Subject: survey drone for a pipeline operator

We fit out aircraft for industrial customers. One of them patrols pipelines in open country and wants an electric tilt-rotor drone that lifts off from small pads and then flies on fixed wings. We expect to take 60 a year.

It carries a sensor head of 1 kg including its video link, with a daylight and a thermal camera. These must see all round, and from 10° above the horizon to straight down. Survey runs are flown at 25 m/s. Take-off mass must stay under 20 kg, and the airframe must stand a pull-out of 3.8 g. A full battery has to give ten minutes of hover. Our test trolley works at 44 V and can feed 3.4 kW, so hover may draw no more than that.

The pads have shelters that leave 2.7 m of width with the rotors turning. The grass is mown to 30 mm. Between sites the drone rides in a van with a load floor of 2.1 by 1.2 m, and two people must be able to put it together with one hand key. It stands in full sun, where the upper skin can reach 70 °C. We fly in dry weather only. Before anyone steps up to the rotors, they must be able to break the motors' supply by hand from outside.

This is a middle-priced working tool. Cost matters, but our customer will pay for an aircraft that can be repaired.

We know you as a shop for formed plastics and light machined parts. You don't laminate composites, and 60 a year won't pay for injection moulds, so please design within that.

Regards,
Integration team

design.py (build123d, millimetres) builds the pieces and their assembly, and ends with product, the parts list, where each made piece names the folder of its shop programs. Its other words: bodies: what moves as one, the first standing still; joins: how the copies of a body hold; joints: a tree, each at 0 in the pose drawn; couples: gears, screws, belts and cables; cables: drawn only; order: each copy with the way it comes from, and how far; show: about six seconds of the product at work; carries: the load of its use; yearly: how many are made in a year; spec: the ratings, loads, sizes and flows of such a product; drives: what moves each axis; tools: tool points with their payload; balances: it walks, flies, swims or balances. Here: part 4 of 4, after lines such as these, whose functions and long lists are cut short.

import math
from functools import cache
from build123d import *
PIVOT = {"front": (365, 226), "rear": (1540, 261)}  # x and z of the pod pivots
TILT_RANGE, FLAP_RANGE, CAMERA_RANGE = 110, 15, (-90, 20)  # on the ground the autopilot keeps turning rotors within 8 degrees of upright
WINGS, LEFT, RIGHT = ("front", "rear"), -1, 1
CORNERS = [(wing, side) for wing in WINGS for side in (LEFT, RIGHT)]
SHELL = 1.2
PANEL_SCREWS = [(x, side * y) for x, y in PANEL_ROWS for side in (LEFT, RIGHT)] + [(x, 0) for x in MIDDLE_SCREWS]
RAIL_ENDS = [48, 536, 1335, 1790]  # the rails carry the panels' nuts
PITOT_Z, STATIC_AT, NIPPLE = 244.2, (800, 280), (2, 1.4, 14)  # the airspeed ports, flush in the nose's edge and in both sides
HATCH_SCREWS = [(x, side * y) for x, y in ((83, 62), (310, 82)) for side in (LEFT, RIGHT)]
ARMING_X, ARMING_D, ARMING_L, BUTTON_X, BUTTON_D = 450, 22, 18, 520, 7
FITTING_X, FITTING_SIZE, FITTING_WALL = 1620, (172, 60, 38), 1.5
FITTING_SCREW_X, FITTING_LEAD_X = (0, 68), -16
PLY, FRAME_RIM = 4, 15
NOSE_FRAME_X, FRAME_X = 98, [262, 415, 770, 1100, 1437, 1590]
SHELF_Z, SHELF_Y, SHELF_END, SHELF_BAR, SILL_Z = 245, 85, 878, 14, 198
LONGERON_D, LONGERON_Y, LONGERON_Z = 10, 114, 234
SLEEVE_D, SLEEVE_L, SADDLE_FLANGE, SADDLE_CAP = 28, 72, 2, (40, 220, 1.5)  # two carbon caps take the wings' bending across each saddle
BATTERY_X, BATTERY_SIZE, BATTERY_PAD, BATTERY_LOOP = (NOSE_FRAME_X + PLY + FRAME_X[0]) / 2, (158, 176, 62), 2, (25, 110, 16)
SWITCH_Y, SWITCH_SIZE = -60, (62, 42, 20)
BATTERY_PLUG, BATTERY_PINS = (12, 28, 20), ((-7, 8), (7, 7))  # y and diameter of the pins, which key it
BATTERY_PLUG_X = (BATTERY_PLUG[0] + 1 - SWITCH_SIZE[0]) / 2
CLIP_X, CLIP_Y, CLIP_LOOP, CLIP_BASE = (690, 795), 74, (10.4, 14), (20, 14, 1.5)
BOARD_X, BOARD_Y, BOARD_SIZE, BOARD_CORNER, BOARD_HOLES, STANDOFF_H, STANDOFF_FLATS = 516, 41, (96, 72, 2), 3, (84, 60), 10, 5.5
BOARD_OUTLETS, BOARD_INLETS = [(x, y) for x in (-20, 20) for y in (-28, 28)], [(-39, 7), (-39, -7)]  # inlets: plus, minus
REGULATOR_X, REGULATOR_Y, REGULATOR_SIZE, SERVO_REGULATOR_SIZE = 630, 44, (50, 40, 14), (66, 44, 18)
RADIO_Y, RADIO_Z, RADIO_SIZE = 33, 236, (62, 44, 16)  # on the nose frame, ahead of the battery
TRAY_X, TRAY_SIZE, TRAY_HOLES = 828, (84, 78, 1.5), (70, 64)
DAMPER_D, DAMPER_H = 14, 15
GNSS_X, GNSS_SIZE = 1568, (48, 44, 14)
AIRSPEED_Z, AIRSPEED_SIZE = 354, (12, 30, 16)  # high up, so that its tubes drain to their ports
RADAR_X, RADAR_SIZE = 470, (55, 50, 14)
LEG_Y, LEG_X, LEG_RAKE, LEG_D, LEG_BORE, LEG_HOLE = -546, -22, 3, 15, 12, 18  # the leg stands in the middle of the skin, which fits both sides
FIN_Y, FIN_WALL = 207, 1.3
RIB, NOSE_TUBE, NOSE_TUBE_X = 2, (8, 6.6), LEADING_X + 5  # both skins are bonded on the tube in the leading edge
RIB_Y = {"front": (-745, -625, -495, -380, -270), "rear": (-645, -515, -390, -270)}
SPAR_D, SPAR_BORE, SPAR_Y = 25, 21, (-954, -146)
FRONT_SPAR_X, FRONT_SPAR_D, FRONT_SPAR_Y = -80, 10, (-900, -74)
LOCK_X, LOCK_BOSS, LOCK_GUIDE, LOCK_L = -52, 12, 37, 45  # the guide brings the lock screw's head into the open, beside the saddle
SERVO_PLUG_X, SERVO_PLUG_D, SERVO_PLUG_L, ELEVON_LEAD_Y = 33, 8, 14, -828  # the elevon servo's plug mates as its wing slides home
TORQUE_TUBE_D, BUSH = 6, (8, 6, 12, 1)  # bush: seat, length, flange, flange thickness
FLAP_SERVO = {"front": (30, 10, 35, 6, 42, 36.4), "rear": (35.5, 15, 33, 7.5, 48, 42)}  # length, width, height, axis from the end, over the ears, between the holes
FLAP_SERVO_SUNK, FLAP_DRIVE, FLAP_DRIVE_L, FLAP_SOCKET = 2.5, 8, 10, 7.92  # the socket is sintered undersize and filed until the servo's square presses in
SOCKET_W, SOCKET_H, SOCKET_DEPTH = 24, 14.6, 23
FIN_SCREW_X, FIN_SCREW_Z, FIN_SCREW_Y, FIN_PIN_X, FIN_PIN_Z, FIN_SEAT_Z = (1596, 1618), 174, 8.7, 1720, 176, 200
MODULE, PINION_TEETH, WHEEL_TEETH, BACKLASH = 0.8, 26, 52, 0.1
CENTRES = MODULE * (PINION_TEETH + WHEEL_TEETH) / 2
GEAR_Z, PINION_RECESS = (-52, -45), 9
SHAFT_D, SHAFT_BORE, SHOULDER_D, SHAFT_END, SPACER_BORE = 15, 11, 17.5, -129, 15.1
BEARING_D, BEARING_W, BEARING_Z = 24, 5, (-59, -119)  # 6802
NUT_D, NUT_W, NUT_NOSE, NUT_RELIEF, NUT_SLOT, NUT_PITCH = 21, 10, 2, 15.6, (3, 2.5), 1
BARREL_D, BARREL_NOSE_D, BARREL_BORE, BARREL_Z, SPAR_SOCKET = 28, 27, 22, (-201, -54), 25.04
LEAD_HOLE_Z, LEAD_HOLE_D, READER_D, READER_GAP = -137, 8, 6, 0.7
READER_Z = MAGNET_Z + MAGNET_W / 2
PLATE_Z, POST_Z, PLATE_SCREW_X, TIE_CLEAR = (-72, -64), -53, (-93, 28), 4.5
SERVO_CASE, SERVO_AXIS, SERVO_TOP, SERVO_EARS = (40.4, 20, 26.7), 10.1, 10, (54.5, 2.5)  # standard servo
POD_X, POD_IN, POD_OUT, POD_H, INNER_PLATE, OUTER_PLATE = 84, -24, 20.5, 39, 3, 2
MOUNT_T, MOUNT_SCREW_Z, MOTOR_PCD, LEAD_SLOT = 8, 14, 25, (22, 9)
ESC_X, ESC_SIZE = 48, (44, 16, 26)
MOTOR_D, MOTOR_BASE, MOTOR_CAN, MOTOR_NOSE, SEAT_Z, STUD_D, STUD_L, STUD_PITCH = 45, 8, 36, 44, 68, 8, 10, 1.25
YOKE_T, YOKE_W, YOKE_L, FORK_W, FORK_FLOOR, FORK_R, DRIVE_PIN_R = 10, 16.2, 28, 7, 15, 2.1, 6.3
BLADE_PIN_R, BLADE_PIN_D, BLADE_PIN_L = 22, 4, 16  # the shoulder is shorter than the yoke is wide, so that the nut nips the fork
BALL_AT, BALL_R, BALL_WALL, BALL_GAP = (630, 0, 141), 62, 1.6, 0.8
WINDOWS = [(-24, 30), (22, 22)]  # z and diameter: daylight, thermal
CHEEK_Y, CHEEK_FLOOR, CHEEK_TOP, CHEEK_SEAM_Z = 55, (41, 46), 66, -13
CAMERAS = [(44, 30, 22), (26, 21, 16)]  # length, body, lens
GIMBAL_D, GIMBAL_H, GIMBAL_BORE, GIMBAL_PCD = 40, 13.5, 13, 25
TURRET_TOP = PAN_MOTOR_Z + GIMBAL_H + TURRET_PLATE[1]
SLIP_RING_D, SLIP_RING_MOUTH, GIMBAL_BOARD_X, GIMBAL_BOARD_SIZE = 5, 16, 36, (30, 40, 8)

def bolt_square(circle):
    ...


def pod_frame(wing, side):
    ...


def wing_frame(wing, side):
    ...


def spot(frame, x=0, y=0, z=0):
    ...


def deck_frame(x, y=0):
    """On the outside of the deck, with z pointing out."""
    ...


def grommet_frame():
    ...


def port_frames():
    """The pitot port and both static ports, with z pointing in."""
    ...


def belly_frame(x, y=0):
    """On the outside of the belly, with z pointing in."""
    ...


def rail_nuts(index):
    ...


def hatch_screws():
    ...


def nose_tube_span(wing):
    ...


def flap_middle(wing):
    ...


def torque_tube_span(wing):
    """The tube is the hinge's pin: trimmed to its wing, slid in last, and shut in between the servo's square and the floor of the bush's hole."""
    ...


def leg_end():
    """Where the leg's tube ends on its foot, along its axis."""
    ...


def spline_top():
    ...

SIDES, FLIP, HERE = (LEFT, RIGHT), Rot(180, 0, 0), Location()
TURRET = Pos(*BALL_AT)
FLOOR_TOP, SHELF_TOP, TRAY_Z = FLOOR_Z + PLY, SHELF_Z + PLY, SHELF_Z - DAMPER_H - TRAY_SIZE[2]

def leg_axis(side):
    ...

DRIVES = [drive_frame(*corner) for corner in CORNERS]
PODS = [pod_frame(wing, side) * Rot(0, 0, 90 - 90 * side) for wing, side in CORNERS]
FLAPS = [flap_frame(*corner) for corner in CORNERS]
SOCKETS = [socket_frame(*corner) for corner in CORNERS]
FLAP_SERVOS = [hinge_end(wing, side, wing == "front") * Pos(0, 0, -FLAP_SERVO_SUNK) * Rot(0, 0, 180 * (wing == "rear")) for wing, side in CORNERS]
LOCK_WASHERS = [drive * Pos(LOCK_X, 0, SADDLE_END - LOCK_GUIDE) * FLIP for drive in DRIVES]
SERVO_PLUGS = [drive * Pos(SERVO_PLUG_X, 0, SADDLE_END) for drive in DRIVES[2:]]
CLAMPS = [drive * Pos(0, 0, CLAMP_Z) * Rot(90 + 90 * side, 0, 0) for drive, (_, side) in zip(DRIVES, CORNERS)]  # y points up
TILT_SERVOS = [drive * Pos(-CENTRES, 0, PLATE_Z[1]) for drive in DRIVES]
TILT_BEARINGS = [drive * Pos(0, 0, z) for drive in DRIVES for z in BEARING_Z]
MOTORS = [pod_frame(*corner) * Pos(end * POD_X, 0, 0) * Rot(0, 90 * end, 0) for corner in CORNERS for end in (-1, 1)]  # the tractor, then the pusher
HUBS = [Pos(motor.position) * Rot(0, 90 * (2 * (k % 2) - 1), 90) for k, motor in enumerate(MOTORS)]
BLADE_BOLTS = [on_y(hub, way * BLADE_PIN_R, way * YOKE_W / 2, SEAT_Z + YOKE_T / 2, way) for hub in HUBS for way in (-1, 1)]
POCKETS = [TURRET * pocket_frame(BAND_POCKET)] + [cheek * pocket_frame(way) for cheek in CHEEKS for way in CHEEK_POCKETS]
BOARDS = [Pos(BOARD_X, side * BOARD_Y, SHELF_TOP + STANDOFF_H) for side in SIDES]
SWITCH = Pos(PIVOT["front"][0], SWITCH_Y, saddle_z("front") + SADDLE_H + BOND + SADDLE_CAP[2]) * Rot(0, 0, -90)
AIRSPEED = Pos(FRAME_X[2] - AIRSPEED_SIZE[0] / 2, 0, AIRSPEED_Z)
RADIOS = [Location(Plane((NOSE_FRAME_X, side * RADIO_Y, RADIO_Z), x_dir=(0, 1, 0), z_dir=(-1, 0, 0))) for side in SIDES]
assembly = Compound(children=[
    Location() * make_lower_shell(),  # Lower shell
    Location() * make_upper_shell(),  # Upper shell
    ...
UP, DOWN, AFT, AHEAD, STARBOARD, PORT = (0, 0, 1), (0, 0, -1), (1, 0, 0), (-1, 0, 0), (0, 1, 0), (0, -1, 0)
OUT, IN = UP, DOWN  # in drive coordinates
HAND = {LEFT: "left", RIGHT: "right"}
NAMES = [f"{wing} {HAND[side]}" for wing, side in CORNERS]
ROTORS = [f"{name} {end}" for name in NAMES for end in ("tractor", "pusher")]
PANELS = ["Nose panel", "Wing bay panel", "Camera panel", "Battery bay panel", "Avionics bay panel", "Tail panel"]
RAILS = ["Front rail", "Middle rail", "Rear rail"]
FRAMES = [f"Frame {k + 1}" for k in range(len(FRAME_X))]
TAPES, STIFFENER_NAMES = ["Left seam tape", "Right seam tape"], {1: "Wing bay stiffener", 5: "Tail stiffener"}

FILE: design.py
GREY, BLACK, BRIGHT = "#7c7d7e paint", "black paint", "aluminium"
AL, STRONG_AL, SHEET_AL = "aluminium 6061-T6", "aluminium 7075-T6", "aluminium 5052-H32"


def point(frame, at=(0, 0, 0)):
    return [round(v, 3) for v in spot(frame, *at)]


def heading(frame, way):
    return [round(v, 5) for v in (spot(frame, *way) - spot(frame)).normalized()]


def of(name, k=0, each=1):
    """The copies of a piece that belong to the k-th unit."""
    return [f"{name}-{k * each + n + 1}" for n in range(each)]


def one(name, k=0):
    return of(name, k)[0]


def own(k, piece):
    """The piece that only the k-th wing has."""
    return one(f"{NAMES[k].capitalize()} {piece}")


def blades(rotor):
    return of(f"{HAND[CORNERS[rotor // 2][1]].capitalize()} blade", rotor // 4 * 2 + rotor % 2, 2)


def flap_servo(k):
    """The names of the case and the output of the k-th wing's servo."""
    return [f"{'Flaperon' if k < 2 else 'Elevon'} servo {part}" for part in ("case", "output")]


def wing_fittings(k):
    """The nose tube and the hangers."""
    return one(f"{CORNERS[k][0].capitalize()} nose tube", k % 2), of("Flaperon hanger" if k < 2 else "Elevon hanger", k % 2, 2)


def wing_pieces(k):
    """Skins, ribs, web, the halves of the control surface and its tube."""
    if k < 2:
        return [one("Front upper skin", k), one("Front lower skin", k)], of("Front rib", k, len(RIB_Y["front"])), one("Front web", k), of("Flaperon half", k, 2), one("Flaperon tube", k)
    return ([own(k, "upper skin"), own(k, "lower skin")], [one(f"Rear {place} rib", k - 2) for place in ("inner", "middle", "outer", "end")], one("Rear web", k - 2),
            [one("Elevon inner half", k - 2), one("Elevon outer half", k - 2)], one("Elevon tube", k - 2))


# ---- Pieces
def made(material, finish, *names, **more):
    return {name: {"folder": name.lower().replace(" ", "_"), "material": material, "finish": finish, **more} for name in names}


def standard(size, *names, **more):
    return {name: {"bought": size, **more} for name in names}


def bought(what, finish, material, grams, threads=()):
    return {"bought": what, "finish": finish, "material": material, "grams": grams, **({"threads": list(threads)} if threads else {})}


def thread(male, d, pitch, start, end):
    return {"male": male, "d": d, "pitch": pitch, "from": list(start), "to": list(end)}


def tapped(d, pitch, places, z0, z1):
    return [thread(False, d, pitch, (x, y, z0), (x, y, z1)) for x, y in places]


def carbon_tube(outer, inner, length):
    return bought(f"carbon tube {outer} x {inner} x {length:.0f}", "black plastic", "carbon fibre", round(1.55e-3 * math.pi / 4 * (outer ** 2 - inner ** 2) * length))


def nose_tube(wing):
    (y0, y1), (outer, inner) = nose_tube_span(wing), NOSE_TUBE
    return bought(f"ABS tube {outer} x {inner} x {y1 - y0:.0f}", "grey plastic", "ABS", round(1.05e-3 * math.pi / 4 * (outer ** 2 - inner ** 2) * (y1 - y0), 1))


def camera(index, what, grams):
    length, body, _ = CAMERAS[index]
    return bought(what, "black plastic", AL, grams, [thread(False, 2.5, 0.45, (x, -body / 2, 0), (x, 5 - body / 2, 0)) for x in (5, length - 5)])


MOTOR = "brushless outrunner motor 45 mm, 200 KV, 44 V 1400 W"
TILT_SERVO = "digital servo of standard size, 270 deg, 7.4 V 3.2 N m"
FLAPERON_SERVO = "thin wing servo 10 mm, digital, 7.4 V 1.1 N m, with square drive"
ELEVON_SERVO = "wing servo 15 mm, digital, 7.4 V 2 N m, with square drive"
GIMBAL_MOTOR = "hollow-shaft gimbal motor 40 mm with magnetic encoder, 12 V 0.2 N m"
SLIP_RING = "capsule slip ring 12.4 mm, 12 ways, 2 A"
PIECES = {
    **made("ASA", GREY, "Lower shell", "Upper shell", *PANELS, "Front upper skin", "Front lower skin", "Tip rib",
           *[f"Rear {hand} {face} skin" for hand in HAND.values() for face in ("upper", "lower")]),
    **made("PA12", GREY, *[f"{name.capitalize()} {part}" for name in NAMES for part in ("root", "tip")], "Flaperon half", "Elevon inner half", "Elevon outer half", "Left fin", "Right fin", "Pod fairing", "Hatch"),
    **made("PA12", BLACK, "Deck fitting", "Turret band", "Turret lid", "Turret cheek", "Turret crown"),
    **made("PA12", "white plastic", "Front saddle", "Rear saddle", "Hatch frame", "Flaperon hanger", "Elevon hanger"),
    **made("ASA", "black plastic", "Turret cap"),
    **made("PA6", "grey plastic", "Foot"),
    **made("ASA", "grey plastic", "Front rib", "Rear inner rib", "Rear middle rib", "Rear outer rib", "Rear end rib", "Front web", "Rear web", *STIFFENER_NAMES.values()),
    **made("plywood", "plywood", "Nose frame", *FRAMES, "Floor", "Turret shelf", "Shelf rib"),
    **made("foam", "black foam", "Battery pad"),
    **made(SHEET_AL, BRIGHT, *RAILS, "Turret plate", "Avionics tray"),
    **made(AL, BRIGHT, "Tilt plate", "Tilt barrel", "Bearing spacer", "Spar plug", "Spar ferrule", "Leg socket", "Yoke"),
    **made(STRONG_AL, BRIGHT, "Spar clamp"),
    **made(AL, "black anodised", "Pod inner plate", "Pod outer plate", "Motor mount", "Spinner"),
    **made(STRONG_AL, BRIGHT, "Tilt shaft", threads=[thread(True, SHAFT_D, NUT_PITCH, (0, 0, SHAFT_END), (0, 0, BEARING_Z[1] - 1))]),
    **made(STRONG_AL, BRIGHT, "Tilt locknut", threads=tapped(SHAFT_D, NUT_PITCH, [(0, 0)], 0, NUT_W - NUT_NOSE)),
    **made("stainless steel 303", "stainless steel", "Pinion"),
    **made("FR4", "green plastic", "Power board"),
    "Main spar": carbon_tube(SPAR_D, SPAR_BORE, SPAR_Y[1] - SPAR_Y[0]),
    "Front spar": carbon_tube(FRONT_SPAR_D, FRONT_SPAR_D - 2, FRONT_SPAR_Y[1] - FRONT_SPAR_Y[0]),
    "Spar sleeve": carbon_tube(SLEEVE_D, SPAR_D, SLEEVE_L),
    "Longeron": carbon_tube(LONGERON_D, LONGERON_D - 2, FRAME_X[4] + PLY - FRAME_X[1]),
    "Flaperon tube": carbon_tube(TORQUE_TUBE_D, TORQUE_TUBE_D - 2, torque_tube_span("front")[1] - torque_tube_span("front")[0]),
    "Elevon tube": carbon_tube(TORQUE_TUBE_D, TORQUE_TUBE_D - 2, torque_tube_span("rear")[1] - torque_tube_span("rear")[0]),
    "Leg": carbon_tube(LEG_D, LEG_BORE, SOCKET_DEPTH - SOCKET_H - leg_end()),
    "Saddle cap": bought("unidirectional carbon strip 40 x 1.5 x 220", "black plastic", "carbon fibre", 20.5),
    "Front nose tube": nose_tube("front"),
    "Rear nose tube": nose_tube("rear"),
    **{tape: {**bought("glass tape 20 wide, laid wet in epoxy", "white fabric", "fabric", 15), "flexible": True} for tape in TAPES},
    "Hatch gasket": bought("self-adhesive foam tape 4 x 3", "black foam", "foam", 1.3),
    "Pitot port": bought("flush pitot port with flange, for 2 mm hose", "brass", "brass C360", 0.9),
    "Static port": bought("flush static port with flange, for 2 mm hose", "aluminium", "aluminium 6061-T6", 0.7),
    "Left blade": bought("propeller blade 17.5 x 12 with square heel, clockwise", "#6e6f70 plastic", "carbon fibre", 15),
    "Right blade": bought("propeller blade 17.5 x 12 with square heel, anticlockwise", "#6e6f70 plastic", "carbon fibre", 15),
    "Blade bolt": bought("shoulder screw 4 x 16, M3, 12.9", "blackened steel", "alloy steel 42CrMo4", 2.7, [thread(True, 3, 0.5, (0, 0, -BLADE_PIN_L), (0, 0, -BLADE_PIN_L - 7))]),
    "Motor base": bought(MOTOR, BLACK, AL, 30, tapped(3, 0.5, bolt_square(MOTOR_PCD), 0, 5)),
    "Motor stator": bought(MOTOR, "copper", "copper", 115),
    "Motor bell": bought(MOTOR, BLACK, AL, 75, [thread(True, STUD_D, STUD_PITCH, (0, 0, SEAT_Z + YOKE_T), (0, 0, SEAT_Z + YOKE_T + STUD_L))]),
    "Motor controller": bought("brushless speed controller 44 V 40 A", "black plastic", "FR4", 26),
    "Tilt servo case": bought(TILT_SERVO, "black plastic", AL, 63.8),
    "Tilt servo output": bought(TILT_SERVO, "steel", "steel C45", 1.2, tapped(3, 0.5, [(0, 0)], spline_top() - PLATE_Z[1], spline_top() - PLATE_Z[1] - 7)),
    "Flaperon servo case": bought(FLAPERON_SERVO, "black plastic", AL, 26),
    "Flaperon servo output": bought(FLAPERON_SERVO, "steel", "steel C45", 2),
    "Elevon servo case": bought(ELEVON_SERVO, "black plastic", AL, 40),
    "Elevon servo output": bought(ELEVON_SERVO, "steel", "steel C45", 2),
    "Encoder magnet": bought("diametral ring magnet 22 x 18 x 3", "nickel", "steel C45", 2.8),
    "Preload washer": {**bought("wave washer 23.6 x 19.6 x 0.3 for a 6802 bearing, free height 1.8, 40 N at 1.2", "blackened steel", "spring steel", 0.3), "flexible": True},
    "Encoder reader": bought("off-axis magnetic angle sensor, 12 bit, 5 V", "black plastic", "PBT-GF30", 2),
    "V-ring": bought("V-ring seal for a 34 shaft", "black rubber", "rubber NBR", 3),
    "Shaft liner": bought("nylon sleeve 10.9 x 10", "white plastic", "PA6", 1.4),
    "Lead bush": bought("nylon cable bush for an 8 hole", "black plastic", "PA6", 0.1),
    "Grommet": {**bought("rubber grommet for a 12 mm hole, 12 x 8, 1.5 mm panel", "black rubber", "rubber", 0.91), "flexible": True},
    "Cable clip": bought("self-adhesive nylon cable clip 10 x 14", "black plastic", "PA6", 1),
    "Hinge bush": bought("flanged plain bush 6 x 8 x 6, flange 12, plastic", "white plastic", "acetal (POM)", 0.3),
    "Gimbal rotor": bought(GIMBAL_MOTOR, BLACK, AL, 24, tapped(2.5, 0.45, bolt_square(GIMBAL_PCD), 0, 4)),
    "Gimbal stator": bought(GIMBAL_MOTOR, BLACK, AL, 36, tapped(2.5, 0.45, bolt_square(GIMBAL_PCD), GIMBAL_H, GIMBAL_H - 5)),
    "Slip ring body": bought(SLIP_RING, "black plastic", "PC", 7),
    "Slip ring rotor": bought(SLIP_RING, "black plastic", "PC", 2),
    "Gimbal controller": bought("two-axis gimbal controller 12 V 2 A", "black plastic", "ABS", 14),
    "Daylight camera": camera(0, "zoom camera module 12 V 3 W", 60),
    "Thermal camera": camera(1, "thermal camera core 640 x 512, 5 V 1 W", 28),
    "Daylight window": bought("optical window 30 x 2", "dark grey glass", "glass", 3.4),
    "Thermal window": bought("germanium window 22 x 2", "dark grey glass", "glass", 3.8),
    "Small window": bought("optical window 9 x 2", "dark grey glass", "glass", 0.3),
    "Damper": bought("rubber damper 14 x 15, M3 female at both ends", "black rubber", "silicone", 3, tapped(3, 0.5, [(0, 0)], 0, 6) + tapped(3, 0.5, [(0, 0)], DAMPER_H, DAMPER_H - 6)),
    "Battery": bought("lithium-ion battery 12S 44 V 750 Wh, 15 C, with protection board, thermistor and lifting loop", "blue plastic", "PVC", 3800),
    "Battery strap": {**bought("hook-and-loop battery strap 20 x 600", "black fabric", "fabric", 10), "flexible": True},
    "Battery plug": bought("keyed battery plug, 2 poles, 150 A and 300 A for seconds", "black plastic", "PA6", 20),
    "Main switch": bought("anti-spark main switch 60 V 300 A with 200 A fuse, current sensor and two outlets fused at 10 A", BLACK, AL, 80),  # electronic, worked by the arming button
    "Arming socket": bought("panel socket M22, 2 poles, 150 A and 300 A for seconds", "black plastic", "PA6", 14, [thread(True, ARMING_D, 1, (0, 0, 0), (0, 0, -8))]),
    "Arming socket nut": bought("panel nut M22 x 1", "black plastic", "PA6", 1.2, tapped(ARMING_D, 1, [(0, 0)], 0, 4)),
    "Arming plug": bought("anti-spark shorting plug, 150 A and 300 A for seconds", "black plastic", "PA6", 14),
    "Regulator": bought("step-down regulator 44 V to 12 V 5 A and 5 V 3 A", BLACK, AL, 35),
    "Servo regulator": bought("servo regulator 44 V to 7.4 V 2 x 20 A, with bus input and six fused outlets", BLACK, AL, 75),
    "Autopilot": bought("autopilot 5 V 3 W with two inertial units and barometer", "dark grey plastic", "ABS", 75),
    "Command radio": bought("command radio modem 5 V 5 W with antenna", BLACK, AL, 45),
    "Video radio": bought("video radio 12 V 10 W with fan and antenna", BLACK, AL, 60),
    "Satellite receiver": bought("satellite receiver with compass 5 V 0.5 W", "black plastic", "ABS", 32),
    "Airspeed sensor": bought("differential pressure airspeed sensor 5 V", "black plastic", "ABS", 6),
    "Radar altimeter": bought("radar altimeter 24 GHz 5 V 1.5 W", "black plastic", "ABS", 40),
    "Arming button": bought("sealed push button 7 mm, 12 V 0.5 A", "black plastic", "PC", 3, [thread(True, BUTTON_D, 0.75, (0, 0, 0), (0, 0, -8))]),
    "Button nut": bought("panel nut M7 x 0.75", "nickel", "brass C360", 0.8, tapped(BUTTON_D, 0.75, [(0, 0)], 0, 2)),
    "Wing socket": bought("keyed panel socket, 4 poles 40 A, 2 poles 10 A and 8 signal pins", "black plastic", "PA6", 7),
    "Wing plug": bought("keyed plug, 4 poles 40 A, 2 poles 10 A and 8 signal pins", "black plastic", "PA6", 6),
    "Elevon socket": bought("floating blind-mate socket 8 mm, 3 poles 5 A", "black plastic", "PA6", 1),
    "Elevon plug": bought("blind-mate plug 8 mm, 3 poles 5 A", "black plastic", "PA6", 1),
    "Lock screw": bought("thumb screw M5 x 45 with knurled plastic head 20 and locking patch", "black plastic", "mild steel S235", 10, [thread(True, 5, 0.8, (0, 0, 20 - LOCK_L), (0, 0, -LOCK_L))]),
    **{name: bought("wing-head screw M3 x 6", "black plastic", "PA6", 1.2, [thread(True, 3, 0.5, (0, 0, 0), (0, 0, -6))]) for name in ("Wing-head screw", "Hatch screw")},
    "Standoff": bought("hexagon standoff M3 x 10, female-female, 5.5 across flats, brass", "brass", "brass C360", 1.76, [thread(False, 3, 0.5, (0, 0, z), (0, 0, STANDOFF_H / 2)) for z in (0, STANDOFF_H)]),
    "Stop pin": bought("hardened dowel pin 4 m6 x 10, steel, ISO 8734", "ground steel", "hardened steel, 60 HRC", 0.99),
    **standard("BEARING 6802", "Tilt bearing outer ring", "Tilt bearing inner ring"),
    **standard("BEARING 688", "Trunnion bearing outer ring", "Trunnion bearing inner ring"),
    **standard("CLINCH M3", "Rail nut"),
    **standard("INSERT M3x4", "Hatch insert"),
    **standard("INSERT M5x8", "Lock insert"),
    **standard("ISO7380 M3x5", "Panel screw", finish="blackened steel"),
    **standard("ISO7380 M3x8", "Fairing screw", finish="blackened steel"),
    **standard("ISO7380 M3x6", "Pinion screw", "Turret screw", "Tray screw", "Board screw"),
    **standard("ISO7380 M3x8", "Plate screw", "Plywood screw"),
    **standard("ISO4762 M4x16", "Tie screw"),
    **standard("ISO4026 M3x4", "Spinner screw"),  # it has a brass tip, which spares the motor's thread
    **standard("ISO4762 M3x8", "Tilt servo screw", "Flange screw"),
    **standard("ISO4762 M3x12", "Motor screw", "Clamp screw"),
    **standard("ISO10511 M3", "Blade nut"),
    **standard("ISO4762 M2.5x5", "Lid rotor screw"),
    **standard("ISO4762 M2.5x6", "Pan stator screw"),
    **standard("ISO4762 M2.5x8", "Camera screw", "Cheek stator screw"),
    **standard("ISO4762 M2.5x10", "Pan rotor screw"),
    **standard("TAPPING 2.9x9.5", "Fitting screw", "Tip screw", "Fin screw", "Lid screw", "Crown screw"),
    **standard("TAPPING 2.9x16", "Drive screw"),
    **standard("TAPPING 2.2x6.5", "Wing servo screw", "Cover screw"),
    **standard("ISO7089 M3", "Pinion washer", "Plywood washer"),
    **standard("DIN137 M5", "Lock washer"),
    **standard("ISO2338 4x24", "Fin pin"),
    **standard("ISO2338 8x24", "Trunnion"),
}

# ---- Bodies, joints and drives
BODIES = {"airframe": ["Lower shell-1"]}
JOINTS, COUPLES, MOTOR_DRIVES = [], [], []


def hinge(name, on, moves, pieces, frame, axis, span=None):
    BODIES[moves] = pieces
    JOINTS.append({"name": name, "type": "hinge", "on": on, "moves": moves, "at": point(frame), "axis": heading(frame, axis), **({"range": list(span)} if span else {})})


def drive(joint, fixed, moving, k, rated, peak, speed):
    MOTOR_DRIVES.append({"joint": joint, "by": [one(fixed, k), one(moving, k)], "rated": rated, "peak": peak, "speed": speed})


for k, (name, (wing, side)) in enumerate(zip(NAMES, CORNERS)):
    pod = [one("Tilt shaft", k), *[copy for piece, each in (("Stop pin", 2), ("Shaft liner", 1), ("Tilt bearing inner ring", 2), ("Bearing spacer", 1), ("Encoder magnet", 1), ("Tilt locknut", 1), ("V-ring", 1), ("Pod inner plate", 1), ("Pod outer plate", 1), ("Flange screw", 4),
                                                ("Motor mount", 2), ("Plate screw", 8), ("Motor controller", 2), ("Pod fairing", 1), ("Fairing screw", 2), ("Motor base", 2), ("Motor stator", 2), ("Motor screw", 8))
                       for copy in of(piece, k, each)]]
    hinge(f"{name} tilt", "airframe", f"{name} pod", pod, DRIVES[k], (0, 0, side), (0, TILT_RANGE))
    hinge(f"{name} pinion", "airframe", f"{name} pinion", [one(piece, k) for piece in ("Pinion", "Tilt servo output", "Pinion washer", "Pinion screw")], TILT_SERVOS[k], (0, 0, side))
    COUPLES.append({"follows": f"{name} pinion", "drive": f"{name} tilt", "ratio": -WHEEL_TEETH / PINION_TEETH, "between": [one("Pinion", k), one("Tilt shaft", k)]})
    drive(f"{name} tilt", "Tilt servo case", "Tilt servo output", k, 2.1, 6.2, 200)
    *_, halves, torque_tube = wing_pieces(k)
    hinge(f"{name} flap", "airframe", f"{name} flap", [*halves, torque_tube, one(flap_servo(k)[1], k % 2)], FLAPS[k] * Pos(0, 0, flap_middle(wing)), (0, 0, side), (-FLAP_RANGE, FLAP_RANGE))
    drive(f"{name} flap", *flap_servo(k), k % 2, *{"front": (0.4, 1.1), "rear": (0.7, 2)}[wing], 400)
for k, name in enumerate(ROTORS):
    hinge(name, f"{NAMES[k // 2]} pod", name, [one("Motor bell", k), one("Yoke", k), one("Spinner", k), one("Spinner screw", k), *blades(k), *of("Blade bolt", k, 2), *of("Blade nut", k, 2)], MOTORS[k], (0, 0, CORNERS[k // 2][1] * (2 * (k % 2) - 1)))
    drive(name, "Motor base", "Motor bell", k, 1, 1.5, 41400)  # hover takes 0.94 N m at 5,250 rpm in front and 0.51 N m at the rear
hinge("camera pan", "airframe", "turret yoke", ["Turret crown-1", *of("Turret cheek", 0, 2), *of("Turret cap", 0, 2), *of("Crown screw", 0, 4), "Gimbal rotor-1", *of("Pan rotor screw", 0, 4), "Gimbal stator-2",
                                                *of("Cheek stator screw", 0, 4), *of("Cover screw", 0, len(POCKETS))[1:], "Trunnion bearing outer ring-1", "Slip ring rotor-1"], TURRET, UP)
hinge("camera tilt", "turret yoke", "camera ball", ["Turret band-1", "Trunnion-1", "Turret lid-1", *of("Lid screw", 0, 3), "Daylight camera-1", "Thermal camera-1", *of("Camera screw", 0, 4), "Daylight window-1", "Thermal window-1",
                                                    "Small window-1", "Cover screw-1", "Gimbal rotor-2", *of("Lid rotor screw", 0, 4), "Trunnion bearing inner ring-1"], TURRET, STARBOARD, CAMERA_RANGE)
drive("camera pan", "Gimbal stator", "Gimbal rotor", 0, 0.08, 0.2, 120)
drive("camera tilt", "Gimbal stator", "Gimbal rotor", 1, 0.08, 0.2, 120)


# ---- Joins
def joined(how, firsts, seconds):
    return [[a, b, how] for a in firsts for b in seconds]


def ones(*names):
    return [one(name) for name in names]


def nuts_of(index):
    first = sum(len(rail_nuts(k)) for k in range(index))
    return [one("Rail nut", first + n) for n in range(len(rail_nuts(index)))]


# Every screw in metal but the hand screws, the blade bolts and those of the panels goes in with medium threadlocker, as does the tilt locknut
JOINS = [
    *joined("glue", ones("Lower shell"), ones("Upper shell", *RAILS, "Pitot port")), *joined("glue", ones("Lower shell", "Upper shell"), ones("Nose frame", *FRAMES, *TAPES)),
    *[join for index, rail in enumerate(RAILS) for join in joined("press", nuts_of(index), ones(rail))],
    *[join for index, name in STIFFENER_NAMES.items() for join in joined("glue", of(name, 0, 2), ones(PANELS[index]))],
    *joined("glue", ones("Upper shell"), ["Hatch frame-1", *of("Static port", 0, 2)]), ["Hatch gasket-1", "Hatch frame-1", "glue"],
    *joined("press", of("Hatch insert", 0, len(HATCH_SCREWS)), ones("Hatch frame")),  # melted in
    *joined("glue", ones("Front saddle"), ones(*FRAMES[:2]) + of("Saddle cap", 0, 2)), *joined("glue", ones("Rear saddle"), ones(*FRAMES[4:]) + of("Saddle cap", 1, 2) + of("Elevon socket", 0, 2)),
    *joined("glue", ones("Floor"), ones("Nose frame", FRAMES[0], "Battery pad")),
    *joined("glue", ones("Turret shelf"), ones(*FRAMES[1:3]) + of("Cable clip", 0, 4)), *joined("glue", of("Longeron", 0, 2), ones(*FRAMES[1:5])),
    *joined("glue", of("Shelf rib", 0, 2), ones("Turret shelf", *FRAMES[1:3])),
    # These units sit on adhesive hook-and-loop or foam tape and can be pulled off
    *joined("glue", ones("Turret shelf"), ones("Regulator", "Servo regulator")), *joined("glue", ones("Nose frame"), ones("Command radio", "Video radio")),
    ["Main switch-1", "Saddle cap-2", "glue"], ["Satellite receiver-1", "Upper shell-1", "glue"],
    ["Airspeed sensor-1", "Frame 3-1", "glue"], ["Radar altimeter-1", "Wing bay panel-1", "glue"], ["Autopilot-1", "Avionics tray-1", "glue"], ["Gimbal controller-1", "Turret plate-1", "glue"],
    *joined("tie", of("Battery strap", 0, 2), ones("Battery")),  # threaded under the floor, drawn tight and closed by hook and loop
    ["Grommet-1", "Upper shell-1", "snap"],
    ["Battery plug-1", "Main switch-1", "press"], ["Arming plug-1", "Arming socket-1", "press"],  # sprung contacts hold them
    *joined("glue", ones("Turret band"), ones("Trunnion", "Daylight window", "Thermal window", "Small window")), ["Slip ring body-1", "Turret plate-1", "glue"],
    ["Slip ring rotor-1", "Turret crown-1", "glue"], ["Trunnion bearing outer ring-1", "Turret cheek-2", "glue"], ["Trunnion bearing inner ring-1", "Trunnion-1", "press"],
]
for k, (wing, side) in enumerate(CORNERS):
    (skins, ribs, web, halves, _), (leading_edge, eyes) = wing_pieces(k), wing_fittings(k)
    spars, root, tip = [one("Main spar", k), one("Front spar", k)], own(k, "root"), own(k, "tip")
    JOINS += [
        [*skins, "glue"], *joined("glue", spars + skins, [root]), *joined("glue", skins, ribs), *joined("glue", [web, leading_edge], skins + ribs), *joined("glue", eyes, [web]),
        [*halves, "glue"], [one(flap_servo(k)[1], k % 2), halves[wing == "front"], "press"], [one("Spar plug", k), spars[1], "glue"], *joined("glue", of("Spar ferrule", k, 2), spars[:1]),
        [one("Spar sleeve", k), one(f"{wing.capitalize()} saddle"), "glue"], [one("Wing socket", k), one(FRAMES[1 if wing == "front" else 4]), "glue"],
        [one("Wing plug", k), one("Wing socket", k), "press"],  # a latch holds it
        [one("Lock insert", k), root, "press"],  # melted in
        [one("Hinge bush", k), root if wing == "front" else tip, "press"], [one("Tilt plate", k), one("Tilt barrel", k), "glue"], [one("Shaft liner", k), one("Tilt shaft", k), "glue"],
        [one("Spar clamp", k), one("Tilt barrel", k), "clamp"], [one("Tilt barrel", k), spars[0], "clamp"],
        [one("Tilt bearing outer ring", 2 * k), one("Tilt barrel", k), "press"], *joined("press", [*of("Stop pin", k, 2), one("V-ring", k)], [one("Tilt shaft", k)]),
        *joined("glue", [one("Encoder reader", k), *of("Lead bush", k, 2)], [one("Tilt barrel", k)]), [one("Encoder magnet", k), one("Tilt locknut", k), "glue"],
        *joined("glue", of("Motor controller", k, 2), [one("Pod outer plate", k)]),  # on thermal tape
    ]
for k, side in enumerate(SIDES):
    JOINS += [*joined("glue", [one("Leg socket", k)], [one("Main spar", k), one("Leg", k)]), [one("Foot", k), one("Leg", k), "glue"], [one("Fin pin", k), one(f"{HAND[side].capitalize()} fin"), "glue"],
              [one("Elevon plug", k), own(k + 2, "root"), "glue"],
              [one("Turret cap", k), one("Turret cheek", k), "glue"]]  # on tape, so that it peels off the motor's screws
for k in range(len(ROTORS)):
    JOINS += joined("clamp", blades(k), [one("Yoke", k)])


# ---- Order of assembly
def put(pieces, way=None, travel=0, frame=HERE):
    return {"put": [pieces] if isinstance(pieces, str) else list(pieces), **({"from": heading(frame, way), "travel": travel} if way else {})}


def group(name, steps, way, travel, frame=HERE):
    """Built on the bench, then put in."""
    return [{"group": name, "steps": steps}, put(f"@{name}", way, travel, frame)]


def moved(piece, frame, *moves):
    return {"put": [piece], "path": [[round(v, 2) for v in spot(frame, *move) - spot(frame)] for move in moves]}


def skeleton_steps():
    saddles = [[put(one(f"{wing.capitalize()} saddle")), put(one("Saddle cap", 2 * k), DOWN, 10), put(one("Saddle cap", 2 * k + 1), UP, 10)] for k, wing in enumerate(WINGS)]
    steps = [put("Frame 4-1"), put(of("Longeron", 0, 2), AHEAD, 1050), put("Frame 3-1", AHEAD, 380), put("Frame 5-1", AFT, 30), put("Frame 2-1", AHEAD, 30),
             put("Turret shelf-1", AHEAD, 480), put(of("Shelf rib", 0, 2), DOWN, 30), put(of("Wing socket", 0, 2), AFT, 30), put(of("Wing socket", 1, 2), AHEAD, 30),
             *group("front saddle", saddles[0], AHEAD, 30), put("Frame 1-1", AHEAD, 30), put("Floor-1", AHEAD, 30), put("Nose frame-1", AHEAD, 30),
             *group("rear saddle", saddles[1], AFT, 30), put("Frame 6-1", AFT, 30), put("Airspeed sensor-1", AHEAD, 30)]
    return steps + [put(one("Spar sleeve", k), OUT, 100, DRIVES[k]) for k in range(4)] + [put(one("Elevon socket", k), OUT, 30, place) for k, place in enumerate(SERVO_PLUGS)] + [
        put(of("Damper", 0, 8), DOWN, 60), put(of("Plywood washer", 0, 8), UP, 20), put(of("Plywood screw", 0, 8), UP, 20), put(of("Cable clip", 0, 4), UP, 20)]


def fuselage_steps():
    steps = [put("Lower shell-1")]
    for index, rail in enumerate(RAILS):
        steps += group(rail.lower(), [put(one(rail)), put(nuts_of(index), UP, 10, belly_frame(RAIL_ENDS[index]))], UP, 100)
    steps += [put("Pitot port-1", AFT, 20), *group("skeleton", skeleton_steps(), UP, 100)]
    coaming = [put("Hatch frame-1"), *[put(one("Hatch insert", k), UP, 10, place) for k, place in enumerate(hatch_screws())]]
    steps += group("deck", [put("Upper shell-1"), *group("hatch frame", coaming, DOWN, 200), put("Hatch gasket-1", UP, 10),
                            put("Arming button-1", UP, 30, deck_frame(BUTTON_X)), put("Button nut-1", DOWN, 200, deck_frame(BUTTON_X)),
                            put("Arming socket-1", UP, 30, deck_frame(ARMING_X)), put("Arming socket nut-1", DOWN, 200, deck_frame(ARMING_X)),
                            *[put(one("Static port", k), UP, 20, port) for k, port in enumerate(port_frames()[1:])], put("Satellite receiver-1", UP, 20), put("Grommet-1", UP, 20, grommet_frame()),
                            put("Deck fitting-1", UP, 30), put(of("Fitting screw", 0, 2), DOWN, 200, deck_frame(FITTING_X))], UP, 220)
    return steps + [{"put": ones(*TAPES), "in_place": "threaded"}]  # past the frames' corners, and wetted out through the open belly


def tilt_steps(k):
    """The shaft goes in before the spacer, which it then guides."""
    frame, rings = DRIVES[k], list(zip(of("Tilt bearing outer ring", k, 2), of("Tilt bearing inner ring", k, 2)))
    return [put(one("Tilt plate", k)), put(one("Tilt barrel", k), IN, 40, frame), put(rings[0], OUT, 20, frame),
            put([one("Tilt servo case", k), one("Tilt servo output", k)], OUT, 50, frame), put(of("Tilt servo screw", k, 4), OUT, 30, frame), put(one("Pinion", k), OUT, 20, frame),
            put(one("Pinion washer", k), OUT, 20, frame), put(one("Pinion screw", k), OUT, 20, frame),
            *group(f"{NAMES[k]} shaft", [put(one("Tilt shaft", k)), put([*of("Stop pin", k, 2), one("Shaft liner", k)], IN, 90, frame)], OUT, 100, frame),
            put(one("Bearing spacer", k), IN, 150, frame), put(one("Preload washer", k), IN, 100, frame), put(rings[1], IN, 100, frame),
            *group(f"{NAMES[k]} locknut", [put(one("Tilt locknut", k)), put(one("Encoder magnet", k), OUT, 10, frame)], IN, 100, frame),
            put([one("Encoder reader", k), one("Lead bush", 2 * k + 1)], AFT, 20, frame), put(one("Lead bush", 2 * k), AHEAD, 20, frame),
            put(one("Spar clamp", k), IN, 20, frame), put(one("Clamp screw", k), STARBOARD, 20, CLAMPS[k])]  # it is tightened through the tip, on the spar


def pod_steps(k):
    frame, steps = PODS[k], [put(one("Pod outer plate", k)), put(of("Motor controller", k, 2), PORT, 30, PODS[k])]
    for n in (2 * k, 2 * k + 1):
        motor = [put(one("Motor mount", n)), put([one(part, n) for part in ("Motor base", "Motor stator", "Motor bell")], UP, 20, MOTORS[n]), put(of("Motor screw", n, 4), DOWN, 20, MOTORS[n])]
        steps += group(f"{ROTORS[n]} motor", motor, PORT, 60, frame)
    return steps + [put(of("Plate screw", 2 * k + 1, 4), STARBOARD, 20, frame), put(one("Pod inner plate", k), PORT, 20, frame), put(of("Plate screw", 2 * k, 4), PORT, 20, frame)]


def wing_steps(k):
    """The panel is bonded; the control surface, the tip with its drive and the pod come off again the way they go on."""
    name, wing, frame, level = NAMES[k], CORNERS[k][0], DRIVES[k], wing_frame(*CORNERS[k])
    (skins, ribs, web, halves, torque_tube), (leading_edge, eyes) = wing_pieces(k), wing_fittings(k)
    servo = [put([one(part, k % 2) for part in flap_servo(k)], UP, 60, FLAP_SERVOS[k]), put(of("Wing servo screw", k, 2), UP, 30, FLAP_SERVOS[k])]
    bush = [put(one("Hinge bush", k), DOWN, 30, FLAP_SERVOS[k])]
    own_piece = put(one("Leg socket", k), OUT, 520, frame) if wing == "front" else put(one("Elevon plug", k - 2), IN, 30, frame)
    slide = [(0, 0, FLAP_DRIVE_L + 1)] if wing == "rear" else []
    tip = [put(own(k, "tip")), *(servo if wing == "front" else bush), *group(f"{name} tilt drive", tilt_steps(k), OUT, 180, frame), put(of("Drive screw", k, 2), OUT, 50, frame)]
    return [put(own(k, "root")), put(one("Lock insert", k), IN, 30, frame), put([one("Main spar", k), one("Front spar", k)], OUT, 250, frame),
            put(ribs[:2], OUT, 720, frame), own_piece, put(ribs[2:], OUT, 460, frame), put([one("Spar plug", k), one("Spar ferrule", 2 * k + 1)], OUT, 30, frame), put(one("Spar ferrule", 2 * k), IN, 30, frame),
            put(web, UP, 60, level), put(eyes, AFT, 20, level), put(leading_edge, AHEAD, 20, level), put(skins[0], UP, 60, level), put(skins[1], DOWN, 80, level), *(bush if wing == "front" else servo),
            {"group": f"{name} control surface", "steps": [put(halves[0]), put(halves[1], OUT, 10, frame)]}, moved(f"@{name} control surface", FLAPS[k], *slide, (250, 0, 0)), put(torque_tube, OUT, 650, frame),
            *group(f"{name} tip", tip, OUT, 220, frame), put(one("Tie screw", k), OUT, 50, frame), put(one("Tip rib", k), OUT, 40, frame), put(of("Tip screw", k, 3), OUT, 40, frame), put(one("V-ring", k), OUT, 40, frame),
            *group(f"{name} nacelle", pod_steps(k), OUT, 30, frame), put(of("Flange screw", k, 4), OUT, 70, frame), put(one("Pod fairing", k), OUT, 70, frame), put(of("Fairing screw", k, 2), UP, 20, PODS[k])]


def turret_steps():
    lid = [put("Turret lid-1"), put(["Gimbal rotor-2", "Gimbal stator-2"], STARBOARD, 20), put(of("Lid rotor screw", 0, 4), PORT, 20)]
    crown = [put("Turret crown-1"), put(["Gimbal rotor-1", "Gimbal stator-1"], UP, 20), put(of("Pan rotor screw", 0, 4), DOWN, 50)]
    return [put("Turret band-1"), put("Trunnion-1", PORT, 30), put(ones("Daylight window", "Thermal window", "Small window"), AHEAD, 20), put(ones("Daylight camera", "Thermal camera"), STARBOARD, 60), put(of("Camera screw", 0, 4), PORT, 50),
            *group("turret lid", lid, STARBOARD, 20), put(of("Lid screw", 0, 3), STARBOARD, 30), put("Turret cheek-1", STARBOARD, 30), put(of("Cheek stator screw", 0, 4), STARBOARD, 30),
            put("Turret cheek-2", PORT, 30), *group("turret crown", crown, UP, 40), put(of("Crown screw", 0, 4), UP, 40), put(["Trunnion bearing outer ring-1", "Trunnion bearing inner ring-1"], PORT, 20),
            put("Turret cap-1", STARBOARD, 10), put("Turret cap-2", PORT, 10), *[put(one("Cover screw", k), UP, 15, pocket) for k, pocket in enumerate(POCKETS)],
            put("Turret plate-1", UP, 10), put(of("Pan stator screw", 0, 4), UP, 20), put(ones("Slip ring body", "Slip ring rotor"), UP, 30), put("Gimbal controller-1", UP, 20)]


def through_hatch(piece, x):
    """From the shelf forward into the empty battery bay, and up through the hatch."""
    return moved(piece, HERE, (0, 0, 10), (BATTERY_X - x, 0, 0), (0, 0, 120))


def equipment_steps():
    steps = [moved(radio, HERE, (-1, 0, 0), (0, 0, -80)) for radio in ones("Command radio", "Video radio")] + [through_hatch(unit, REGULATOR_X) for unit in ones("Regulator", "Servo regulator")]
    for k, side in enumerate(SIDES):
        steps += [{"group": f"{HAND[side]} power board", "steps": [put(one("Power board", k)), put(of("Standoff", k, 4), DOWN, 10), put(of("Board screw", k, 4), UP, 20)]},
                  through_hatch(f"@{HAND[side]} power board", BOARD_X)]
    return steps + [put(of("Plywood washer", 1, 8), DOWN, 90), put(of("Plywood screw", 1, 8), DOWN, 90), moved("Main switch-1", HERE, (0, 0, 5), (0, 30, 0), (0, 0, 120)),
                    *group("avionics tray", [put("Avionics tray-1"), put("Autopilot-1", UP, 10)], DOWN, 100), put(of("Tray screw", 0, 4), DOWN, 90)]


def final_steps():
    steps = [*equipment_steps(), *group("turret", turret_steps(), DOWN, 100), put(of("Turret screw", 0, 4), DOWN, 170)]
    for k, name in enumerate(NAMES):
        reach = (0, 0, 130 if k < 2 else -80)  # through the hatch in front, and the tail panel at the rear
        steps += [*group(f"{name} wing", wing_steps(k), OUT, 120, DRIVES[k]),
                  {"group": f"{name} lock", "steps": [put(one("Lock screw", k)), put(one("Lock washer", k), OUT, 60, DRIVES[k])]}, moved(f"@{name} lock", pod_frame(*CORNERS[k]), (0, -CORNERS[k][1] * (LOCK_L + 15), 0), reach),
                  moved(one("Wing plug", k), HERE, (-10 if k < 2 else 10, 0, 0), (0, 0, -80))]
    for k, side in enumerate(SIDES):
        fin = one(f"{HAND[side].capitalize()} fin")
        steps += [*group(f"{HAND[side]} fin", [put(fin), put(one("Fin pin", k), UP, 40)], DOWN, 60), put(of("Fin screw", k, 2), (0, side, 0), 30),
                  *group(f"{HAND[side]} leg", [put(one("Leg", k)), put(one("Foot", k), DOWN, 30, leg_axis(side))], DOWN, 60, leg_axis(side))]
    steps += [put("Battery pad-1", UP, 130), put("Battery-1", UP, 130), {"put": of("Battery strap", 0, 2), "in_place": "threaded"}, put("Battery plug-1", UP, 100), put("Hatch-1", UP, 30),
              *[put(one("Hatch screw", k), UP, 20, place) for k, place in enumerate(hatch_screws())], put(ones(PANELS[0], *PANELS[2:5]), DOWN, 130),
              *group("wing bay panel", [put(one(PANELS[1])), put(["Radar altimeter-1", *of(STIFFENER_NAMES[1], 0, 2)], UP, 30)], DOWN, 60),
              *group("tail panel", [put(one(PANELS[5])), put(of(STIFFENER_NAMES[5], 0, 2), UP, 30)], DOWN, 60), put(of("Wing-head screw", 0, 4), DOWN, 20)]
    steps += [put([one("Panel screw", n) for n, (x, _) in enumerate(PANEL_SCREWS) if x0 < x < x1], DOWN, 20, belly_frame(x0)) for x0, x1 in zip(RAIL_ENDS, RAIL_ENDS[1:])]
    for k, name in enumerate(ROTORS):
        bolts = [put(one(piece, n), way, 30, BLADE_BOLTS[n]) for n in (2 * k, 2 * k + 1) for piece, way in (("Blade bolt", UP), ("Blade nut", DOWN))]
        steps += [*group(f"{name} propeller", [put(one("Yoke", k)), put(blades(k), UP, 50, HUBS[k]), *bolts], UP, 40, HUBS[k]), put(one("Spinner", k), UP, 30, HUBS[k]),
                  put(one("Spinner screw", k), AFT, 15, HUBS[k])]
    return steps + [put("Arming plug-1", UP, 30, deck_frame(ARMING_X))]


# ---- Cables
def run(frame, *stops, body="airframe"):
    """Points of a cable's way, each (place, direction) in that frame."""
    return [[body, point(frame, at), heading(frame, way)] for at, way in stops]


def lead(d, colour, *runs):
    return {"d": d, "finish": f"{colour} silicone rubber", "through": [stop for stops in runs for stop in stops]}


def wing_cables(k):
    (wing, side), frame, pod = CORNERS[k], DRIVES[k], f"{NAMES[k]} pod"
    from_plug = lambda x, y: run(SOCKETS[k], ((0, y * side * 0.5, -PLY - 12), DOWN)) + run(frame, ((x, y * side, SPAR_Y[0]), OUT), ((x, y * side, SPAR_Y[0] + 60), OUT), ((x, y * side, BARREL_Z[0] - 30), OUT))
    cables = []
    for end in (-1, 1):
        y = 2.4 * end
        cables += [lead(4.8, "red", from_plug(y, 0), run(frame, ((y, 0, SHAFT_END), OUT)), run(frame, ((y, 0, GEAR_Z[1]), OUT), body=pod),
                        run(pod_frame(wing, side), ((y * 1.3, side * POD_IN, 0), (end * 0.15, side, 0)), ((end * (ESC_X - ESC_SIZE[0] / 2), side * 0, 0), (end, side * 0.6, 0)),
                            ((end * (ESC_X - 4), side * 10, 0), (end, side * 0.5, 0)), body=pod)),
                   lead(4, "black", run(PODS[k], ((end * (ESC_X + ESC_SIZE[0] / 2), 12, 0), (end, 0, 0)), ((end * POD_X, 11, 0), (end, 0, 0)), body=pod))]
    hole = BARREL_D / 2 - 1
    cables += [lead(2.5, "black", from_plug(-5, 5), run(frame, ((-5, 2 * side, LEAD_HOLE_Z - 12), OUT), ((-hole, 0, LEAD_HOLE_Z), (-1, 0, 0.3)), ((-CENTRES, 0, -112), OUT), ((-CENTRES, 0, PLATE_Z[1] - SERVO_CASE[2]), OUT))),
               lead(2, "grey", from_plug(5, 5), run(frame, ((5, 2 * side, LEAD_HOLE_Z - 10), OUT), ((hole, 1.3 * side, LEAD_HOLE_Z), (1, 0, 0.2)), ((31, 0, READER_Z - 7), OUT), ((BARREL_D / 2 + 8, 0, READER_Z), AHEAD)))]
    foot = run(FLAP_SERVOS[k], *[((-9, 0, -FLAP_SERVO[wing][2] - below), UP) for below in (14, 0)])
    if wing == "front":
        return cables + [lead(2.5, "black", from_plug(5, -5), run(frame, ((5, -2 * side, LEAD_HOLE_Z - 13), OUT), ((hole, -1.3 * side, LEAD_HOLE_Z - 1), (1, 0, 0.2)), ((50, 0, LEAD_HOLE_Z - 8), (1, 0, -0.7))), foot)]
    web = spot(wing_frame(wing, RIGHT).inverse(), sum(FIN_SCREW_X) / 2, FIN_Y, FIN_SEAT_Z).X
    return cables + [lead(2.5, "black", run(SERVO_PLUGS[k - 2], ((0, 0, SERVO_PLUG_L), OUT)), run(frame, ((web, 0, ELEVON_LEAD_Y), AFT)), foot)]


def clipped(side, way, above, aside=0):
    """Through both clips along the shelf's edge, so high above their base."""
    return run(HERE, *[((x, side * (CLIP_Y + aside), SHELF_TOP + CLIP_BASE[2] + above), way) for x in CLIP_X[::way[0]]])


def to_socket(k, y, across):
    """To a wing's socket: in front down through the shelf's window, at the rear over the sill of the middle frame."""
    wing, side = CORNERS[k]
    way = ((FRAME_X[1] + 34, side * y, SHELF_TOP), DOWN) if wing == "front" else ((FRAME_X[3], side * y, SILL_Z + 3), AFT)
    return run(HERE, way) + run(SOCKETS[k], ((across, 0, 10), DOWN))

def harnesses(k):
    """To a wing's socket: a fused lead for each motor, the servos' supply and signals, and the signals of the controllers and the encoder."""
    (wing, side), board = CORNERS[k], BOARDS[k % 2]
    outlets = [(x, y, BOARD_SIZE[2]) for x, y in BOARD_OUTLETS if (x < 0) == (wing == "front")][::side]
    servo_outlet = lambda x: run(HERE, ((REGULATOR_X + x, REGULATOR_Y + 12 * side, SERVO_REGULATOR_TOP), UP))
    if wing == "front":
        return [*[lead(4.8, "red", run(board, (at, UP)), to_socket(k, 14 + 24 * n, 5 * n - 8)) for n, at in enumerate(outlets)],
                lead(3.5, "black", servo_outlet(-28), run(HERE, ((BOARD_X, side * 44, 300), AHEAD)), to_socket(k, 46, 2)),
                lead(3, "grey", from_autopilot(-30, 13 * side), run(HERE, ((FRAME_X[2], side * 24, 290), AHEAD), ((BOARD_X, side * 50, 305), AHEAD)), to_socket(k, 52, 7))]
    aft = lambda x: servo_outlet(x) + run(HERE, ((REGULATOR_X + x + 24, side * 40 + 24, 288), (1, side - 0.5, 0)))
    return [*[lead(4.8, "red", run(board, (at, UP)), run(HERE, ((REGULATOR_X - 30, side * (CLIP_Y + 5 * n - 2.5), 284), AFT)), clipped(side, AFT, 2.5, 5 * n - 2.5), to_socket(k, 56 + 6 * n, 5 * n - 8))
              for n, at in enumerate(outlets)],
            lead(3.5, "black", aft(-14), clipped(side, AFT, 6.8, 3), to_socket(k, 68, 2)),
            lead(3, "grey", from_autopilot(30, 13 * side), run(HERE, ((SHELF_END + 20, side * 24, 268), AFT)), to_socket(k, 48, 7)),
            lead(2.5, "black", aft(-20), clipped(side, AFT, 6.3, -0.2), run(HERE, ((FRAME_X[3], side * 73, SILL_Z + 3), AFT), ((FRAME_X[4], side * 76, SHELF_Z), AFT), ((PIVOT[wing][0] + SADDLE_CAP[0] / 2 + 4, side * 60, SHELF_Z), AFT)),
                 run(SERVO_PLUGS[k - 2], ((0, 0, -SERVO_PLUG_L), OUT)))]


def arch(d, colour, start, end, height):
    """From the top of one unit over to the top of another."""
    middle = (Vector(start) + Vector(end)) / 2
    return lead(d, colour, run(HERE, (start, UP), ((middle.X, middle.Y, height), (end[0] - start[0], end[1] - start[1], 0)), (end, DOWN)))


PILOT_TOP = TRAY_Z + TRAY_SIZE[2] + 17
REGULATOR_TOP, SERVO_REGULATOR_TOP, GIMBAL_BOARD_TOP = SHELF_TOP + REGULATOR_SIZE[2], SHELF_TOP + SERVO_REGULATOR_SIZE[2], BALL_AT[2] + TURRET_TOP + GIMBAL_BOARD_SIZE[2]


def from_autopilot(x, y):
    return run(HERE, ((TRAY_X + x, y, PILOT_TOP), UP))


def from_switch(x):
    """Out of the main switch's aft face."""
    return run(SWITCH, ((x, SWITCH_SIZE[1] / 2, SWITCH_SIZE[2] / 2), STARBOARD))


def to_inlet(k, pole):
    return run(BOARDS[k], ((*BOARD_INLETS[pole], BOARD_SIZE[2]), DOWN))


def to_radio(k, lift):
    """Forward beside the battery, and through the nose frame."""
    side = SIDES[k]
    return (run(HERE, ((BOARD_X, side * 84, 286 + lift), AHEAD), ((FRAME_X[1], side * 90, 280 + lift), AHEAD), ((FRAME_X[0], side * 95, 259 + lift), AHEAD), ((NOSE_FRAME_X + 8, side * 93, 241 + lift), AHEAD))
            + run(RADIOS[k], ((side * RADIO_SIZE[0] / 2, -3 - lift, RADIO_SIZE[2] / 2), (-side, 0, 0))))


def yoke_way(x):
    """From the slip ring under the crown into the starboard cheek."""
    return run(TURRET, ((x / 3, 0, TURRET_TOP - 19), DOWN), ((x, 8, CHEEK_TOP - 1.4), STARBOARD), ((x, 30, CHEEK_TOP - 1.4), STARBOARD), body="turret yoke")


# Rails
#   44 V, 77 A in hover and 256 A for seconds: battery > plug > main switch with its fuse > arming plug > two power boards, soldered (16 mm2, then 10 mm2 to each board).
#     Each board feeds one side's four motors, each through a 35 A fuse: a red lead (2 x 2.5 mm2) runs to the wing plug, and on with a signal pair through spar and tilt shaft
#     to the controller; three black phase leads go on to its motor.
#   44 V, twice 10 A: the main switch's fused outlets > regulator, and > servo regulator. Both stay live when the arming plug is out.
#   7.4 V, 40 A, of which the eight servos stall at 29: servo regulator > six fused black leads > four wing plugs > tilt and flaperon servos, and > two elevon plugs > elevon servos.
#     The autopilot sends only signals: to the servo regulator's bus, and by the grey harnesses to the controllers.
#   12 V, 5 A: regulator > video radio, and > gimbal controller > pan motor, and through the slip ring > tilt motor and daylight camera.
#   5 V, 3 A: regulator > command radio, and in the turret's lead through two ways of the slip ring > thermal camera,
#     and > autopilot > tilt encoders (grey leads), satellite receiver, airspeed sensor and radar altimeter.
#   The arming button works the main switch, which cuts every drive; the controllers brake the rotors. Pulling the arming plug, on the deck, breaks the motors' supply for certain.
# Each cable but the single cores of the battery's main circuit is a bundle with its return. Small keyed plugs at the controllers, servos and sensors,
# the braided sleeve over each wing's leads, and the slack that lets a wing tip be drawn off, are left out
CABLES = [
    *[cable for k in range(len(CORNERS)) for cable in wing_cables(k) + harnesses(k)],
    *[lead(7.5, colour, run(HERE, ((BATTERY_X + BATTERY_SIZE[0] / 2, SWITCH_Y + 25 - 1.5 * y, 272), AFT)), run(SWITCH, ((BATTERY_PLUG_X - y, y - 26, 62 + y / 2), STARBOARD), ((BATTERY_PLUG_X, y, SWITCH_SIZE[2] + BATTERY_PLUG[2]), DOWN)))
      for (y, _), colour in zip(BATTERY_PINS, ("red", "black"))],
    lead(7.5, "red", from_switch(-24), run(deck_frame(ARMING_X), ((-5, 0, -ARMING_L), UP))),
    *[lead(6, "red", run(deck_frame(ARMING_X), ((5, 3 * side, -ARMING_L), DOWN)), to_inlet(k, 0)) for k, side in enumerate(SIDES)],
    *[lead(6, "black", from_switch(-14 * k), run(HERE, ((FRAME_X[1] + 32, side * BOARD_Y - 14, 290), (1, 0.6 * k, 0))), to_inlet(k, 1)) for k, side in enumerate(SIDES)],
    *[lead(4, "red", from_switch(16 - 6 * side), run(HERE, ((BOARD_X, side * 30 - 30, 312), AFT), ((REGULATOR_X - 22, side * REGULATOR_Y, top), DOWN))) for side, top in zip(SIDES, (REGULATOR_TOP, SERVO_REGULATOR_TOP))],
    lead(2.5, "grey", from_autopilot(-32, -3), run(HERE, ((FRAME_X[2], -12, 300), AHEAD), ((BOARD_X, -70, 318), AHEAD)), run(SWITCH, ((26, 14, SWITCH_SIZE[2]), DOWN))),
    lead(2.5, "grey", run(deck_frame(BUTTON_X), ((0, 0, -16), DOWN)), run(HERE, ((FRAME_X[1], -66, 305), AHEAD)), run(SWITCH, ((26, 0, SWITCH_SIZE[2]), DOWN))),
    arch(3, "red", (REGULATOR_X + 21, 14 - REGULATOR_Y, REGULATOR_TOP), (TRAY_X - 28, 0, PILOT_TOP), 296),
    arch(3, "grey", (REGULATOR_X + 28, REGULATOR_Y - 14, SERVO_REGULATOR_TOP), (TRAY_X - 32, 3, PILOT_TOP), 302),
    *[lead(3, "red", run(HERE, ((REGULATOR_X - 21, 10 * side - REGULATOR_Y, REGULATOR_TOP), UP)), to_radio(k, 0)) for k, side in enumerate(SIDES)],
    lead(2.5, "grey", from_autopilot(-33, -16), run(HERE, ((FRAME_X[2], -40, 286), AHEAD)), to_radio(0, 3)),
    arch(3.5, "red", (REGULATOR_X + 10, 18 - REGULATOR_Y, REGULATOR_TOP), (BALL_AT[0] + GIMBAL_BOARD_X - 4, -10, GIMBAL_BOARD_TOP), 278),  # 12 V and 5 V
    arch(2.5, "grey", (TRAY_X - 33, 16, PILOT_TOP), (BALL_AT[0] + GIMBAL_BOARD_X - 2, 0, GIMBAL_BOARD_TOP), 280),
    lead(2.5, "black", run(HERE, ((BALL_AT[0] + GIMBAL_BOARD_X - 4, 10, GIMBAL_BOARD_TOP), UP), ((BALL_AT[0], 30, 296), (-1, 0.5, 0))), to_radio(1, 3)),
    lead(2.5, "grey", from_autopilot(-27, -16), run(HERE, ((FRAME_X[2], -56, 284), AHEAD), ((CLIP_X[0], -92, 262), AHEAD), ((BOARD_X + 30, -80, 222), (-1, 0.6, -0.2))),
         run(belly_frame(RADAR_X), ((0, -10, SHELL + RADAR_SIZE[2]), DOWN))),
    lead(2.5, "grey", from_autopilot(-27, 3), run(HERE, ((FRAME_X[2] + 2, 0, 330), (-0.5, 0, 1))), run(AIRSPEED, ((0, 0, 0), UP))),
    # The air tubes, pushed on the nipples: from the pitot port to one side of the sensor, and from both static ports to the other. They stand among the cables
    lead(3, "white", run(port_frames()[0], ((0, 0, NIPPLE[2]), UP)), run(HERE, ((NOSE_FRAME_X - 14, -82, 248), (1, -0.7, 0)), ((NOSE_FRAME_X + 8, -93, 249), AFT), ((FRAME_X[0], -95, 267), AFT), ((FRAME_X[1], -84, 300), AFT), ((BALL_AT[0], -30, 340), AFT)),
         run(AIRSPEED, ((-AIRSPEED_SIZE[0] / 2, 0, 6), AFT))),
    *[lead(3, "white", run(port, ((0, 0, NIPPLE[2]), UP)), run(HERE, ((FRAME_X[2] + 2, side * 36, 325), (-0.5, -side, 1))), run(AIRSPEED, ((0, side * 10, 0), UP))) for side, port in zip(SIDES, port_frames()[1:])],
    lead(3, "black", from_autopilot(30, 0), run(HERE, ((FRAME_X[3], 0, 300), AFT), ((FRAME_X[4], 0, 300), AFT), ((FRAME_X[5] - 8, 0, 320), AFT)),
         run(deck_frame(FITTING_X), ((FITTING_LEAD_X, 0, -12), UP), ((FITTING_LEAD_X, 0, 0), UP), ((GNSS_X + GNSS_SIZE[0] / 2 - FITTING_X, 0, 11), AHEAD))),
    lead(3, "black", run(TURRET, ((GIMBAL_BOARD_X - 8, 0, TURRET_TOP + 8), UP), ((14, 0, TURRET_TOP + 21), AHEAD), ((0, 0, TURRET_TOP + 5), DOWN))),
    lead(3, "black", run(TURRET, ((GIMBAL_BOARD_X - 10, -20, TURRET_TOP + 4), PORT), ((16, -40, TURRET_TOP + 2), (-1, 0, -0.6)), ((0, -34, TURRET_TOP - 6), (-0.5, 1, 0)), ((0, -GIMBAL_D / 2, TURRET_TOP - 4.5), STARBOARD))),
    lead(2.5, "black", yoke_way(0), run(TURRET, ((0, CHEEK_FLOOR[0] - 1.5, 50), DOWN), ((0, CHEEK_FLOOR[0] - 1.5, GIMBAL_D / 2), DOWN), body="turret yoke")),
    *[lead(2.5, "black", yoke_way(2 * x), run(TURRET, ((x, 49.5, 42), DOWN), ((x, 49.5, 8), DOWN), ((x, 42, 0), PORT), body="turret yoke"),
           run(TURRET, ((x, 20, 0), PORT), ((-10, 6, z - math.copysign(body / 2, z)), (0, 0, z)), body="camera ball")) for x, (z, _), (_, body, _) in zip((-1.3, 1.3), WINDOWS, CAMERAS)],
]

HOVER, CRUISE = ({f"{name} tilt": angle for name in NAMES} for angle in (90, 0))


def spin(turns):
    return {name: 360 * turns for name in ROTORS}


product = {
    "name": "Tandem-wing tilt-rotor survey drone",
    "yearly": 60,
    "pieces": PIECES,
    "bodies": BODIES,
    "joins": JOINS,
    "joints": JOINTS,
    "couples": COUPLES,
    "drives": MOTOR_DRIVES,
    "tools": [{"on": "Turret plate-1", "at": point(TURRET), "payload_kg": 1}],
    "balances": True,
    "cables": CABLES,
    "order": fuselage_steps() + final_steps(),
    "show": [{"move": {**HOVER, **spin(1)}, "seconds": 1.5},
             {"move": {**spin(4), "camera tilt": -70, "camera pan": 90}, "seconds": 1.5, "steady": True},
             {"move": {**CRUISE, **spin(7), "camera pan": -45}, "seconds": 1.5, "steady": True},
             {"move": {**spin(9), **{f"{name} flap": side * FLAP_RANGE for name, (_, side) in zip(NAMES, CORNERS)}, "camera tilt": -20}, "seconds": 1, "steady": True},
             {"move": {**spin(10), **{f"{name} flap": 0 for name in NAMES}, "camera tilt": 0, "camera pan": 0}, "seconds": 0.7}],
    "carries": [{"on": ["Floor-1"], "newtons": 105}],  # the battery's further weight in a pull-out of 3.8 g
    "spec": {"grams": 15000, "volts": 44, "watts": 3400,
             "loads": [{"on": one("Motor mount", k + n), "newtons": newtons, "way": list(AHEAD)} for k in (0, 4) for n, newtons in enumerate((62, 36))]},  # the full thrust of a tractor and its pusher
}
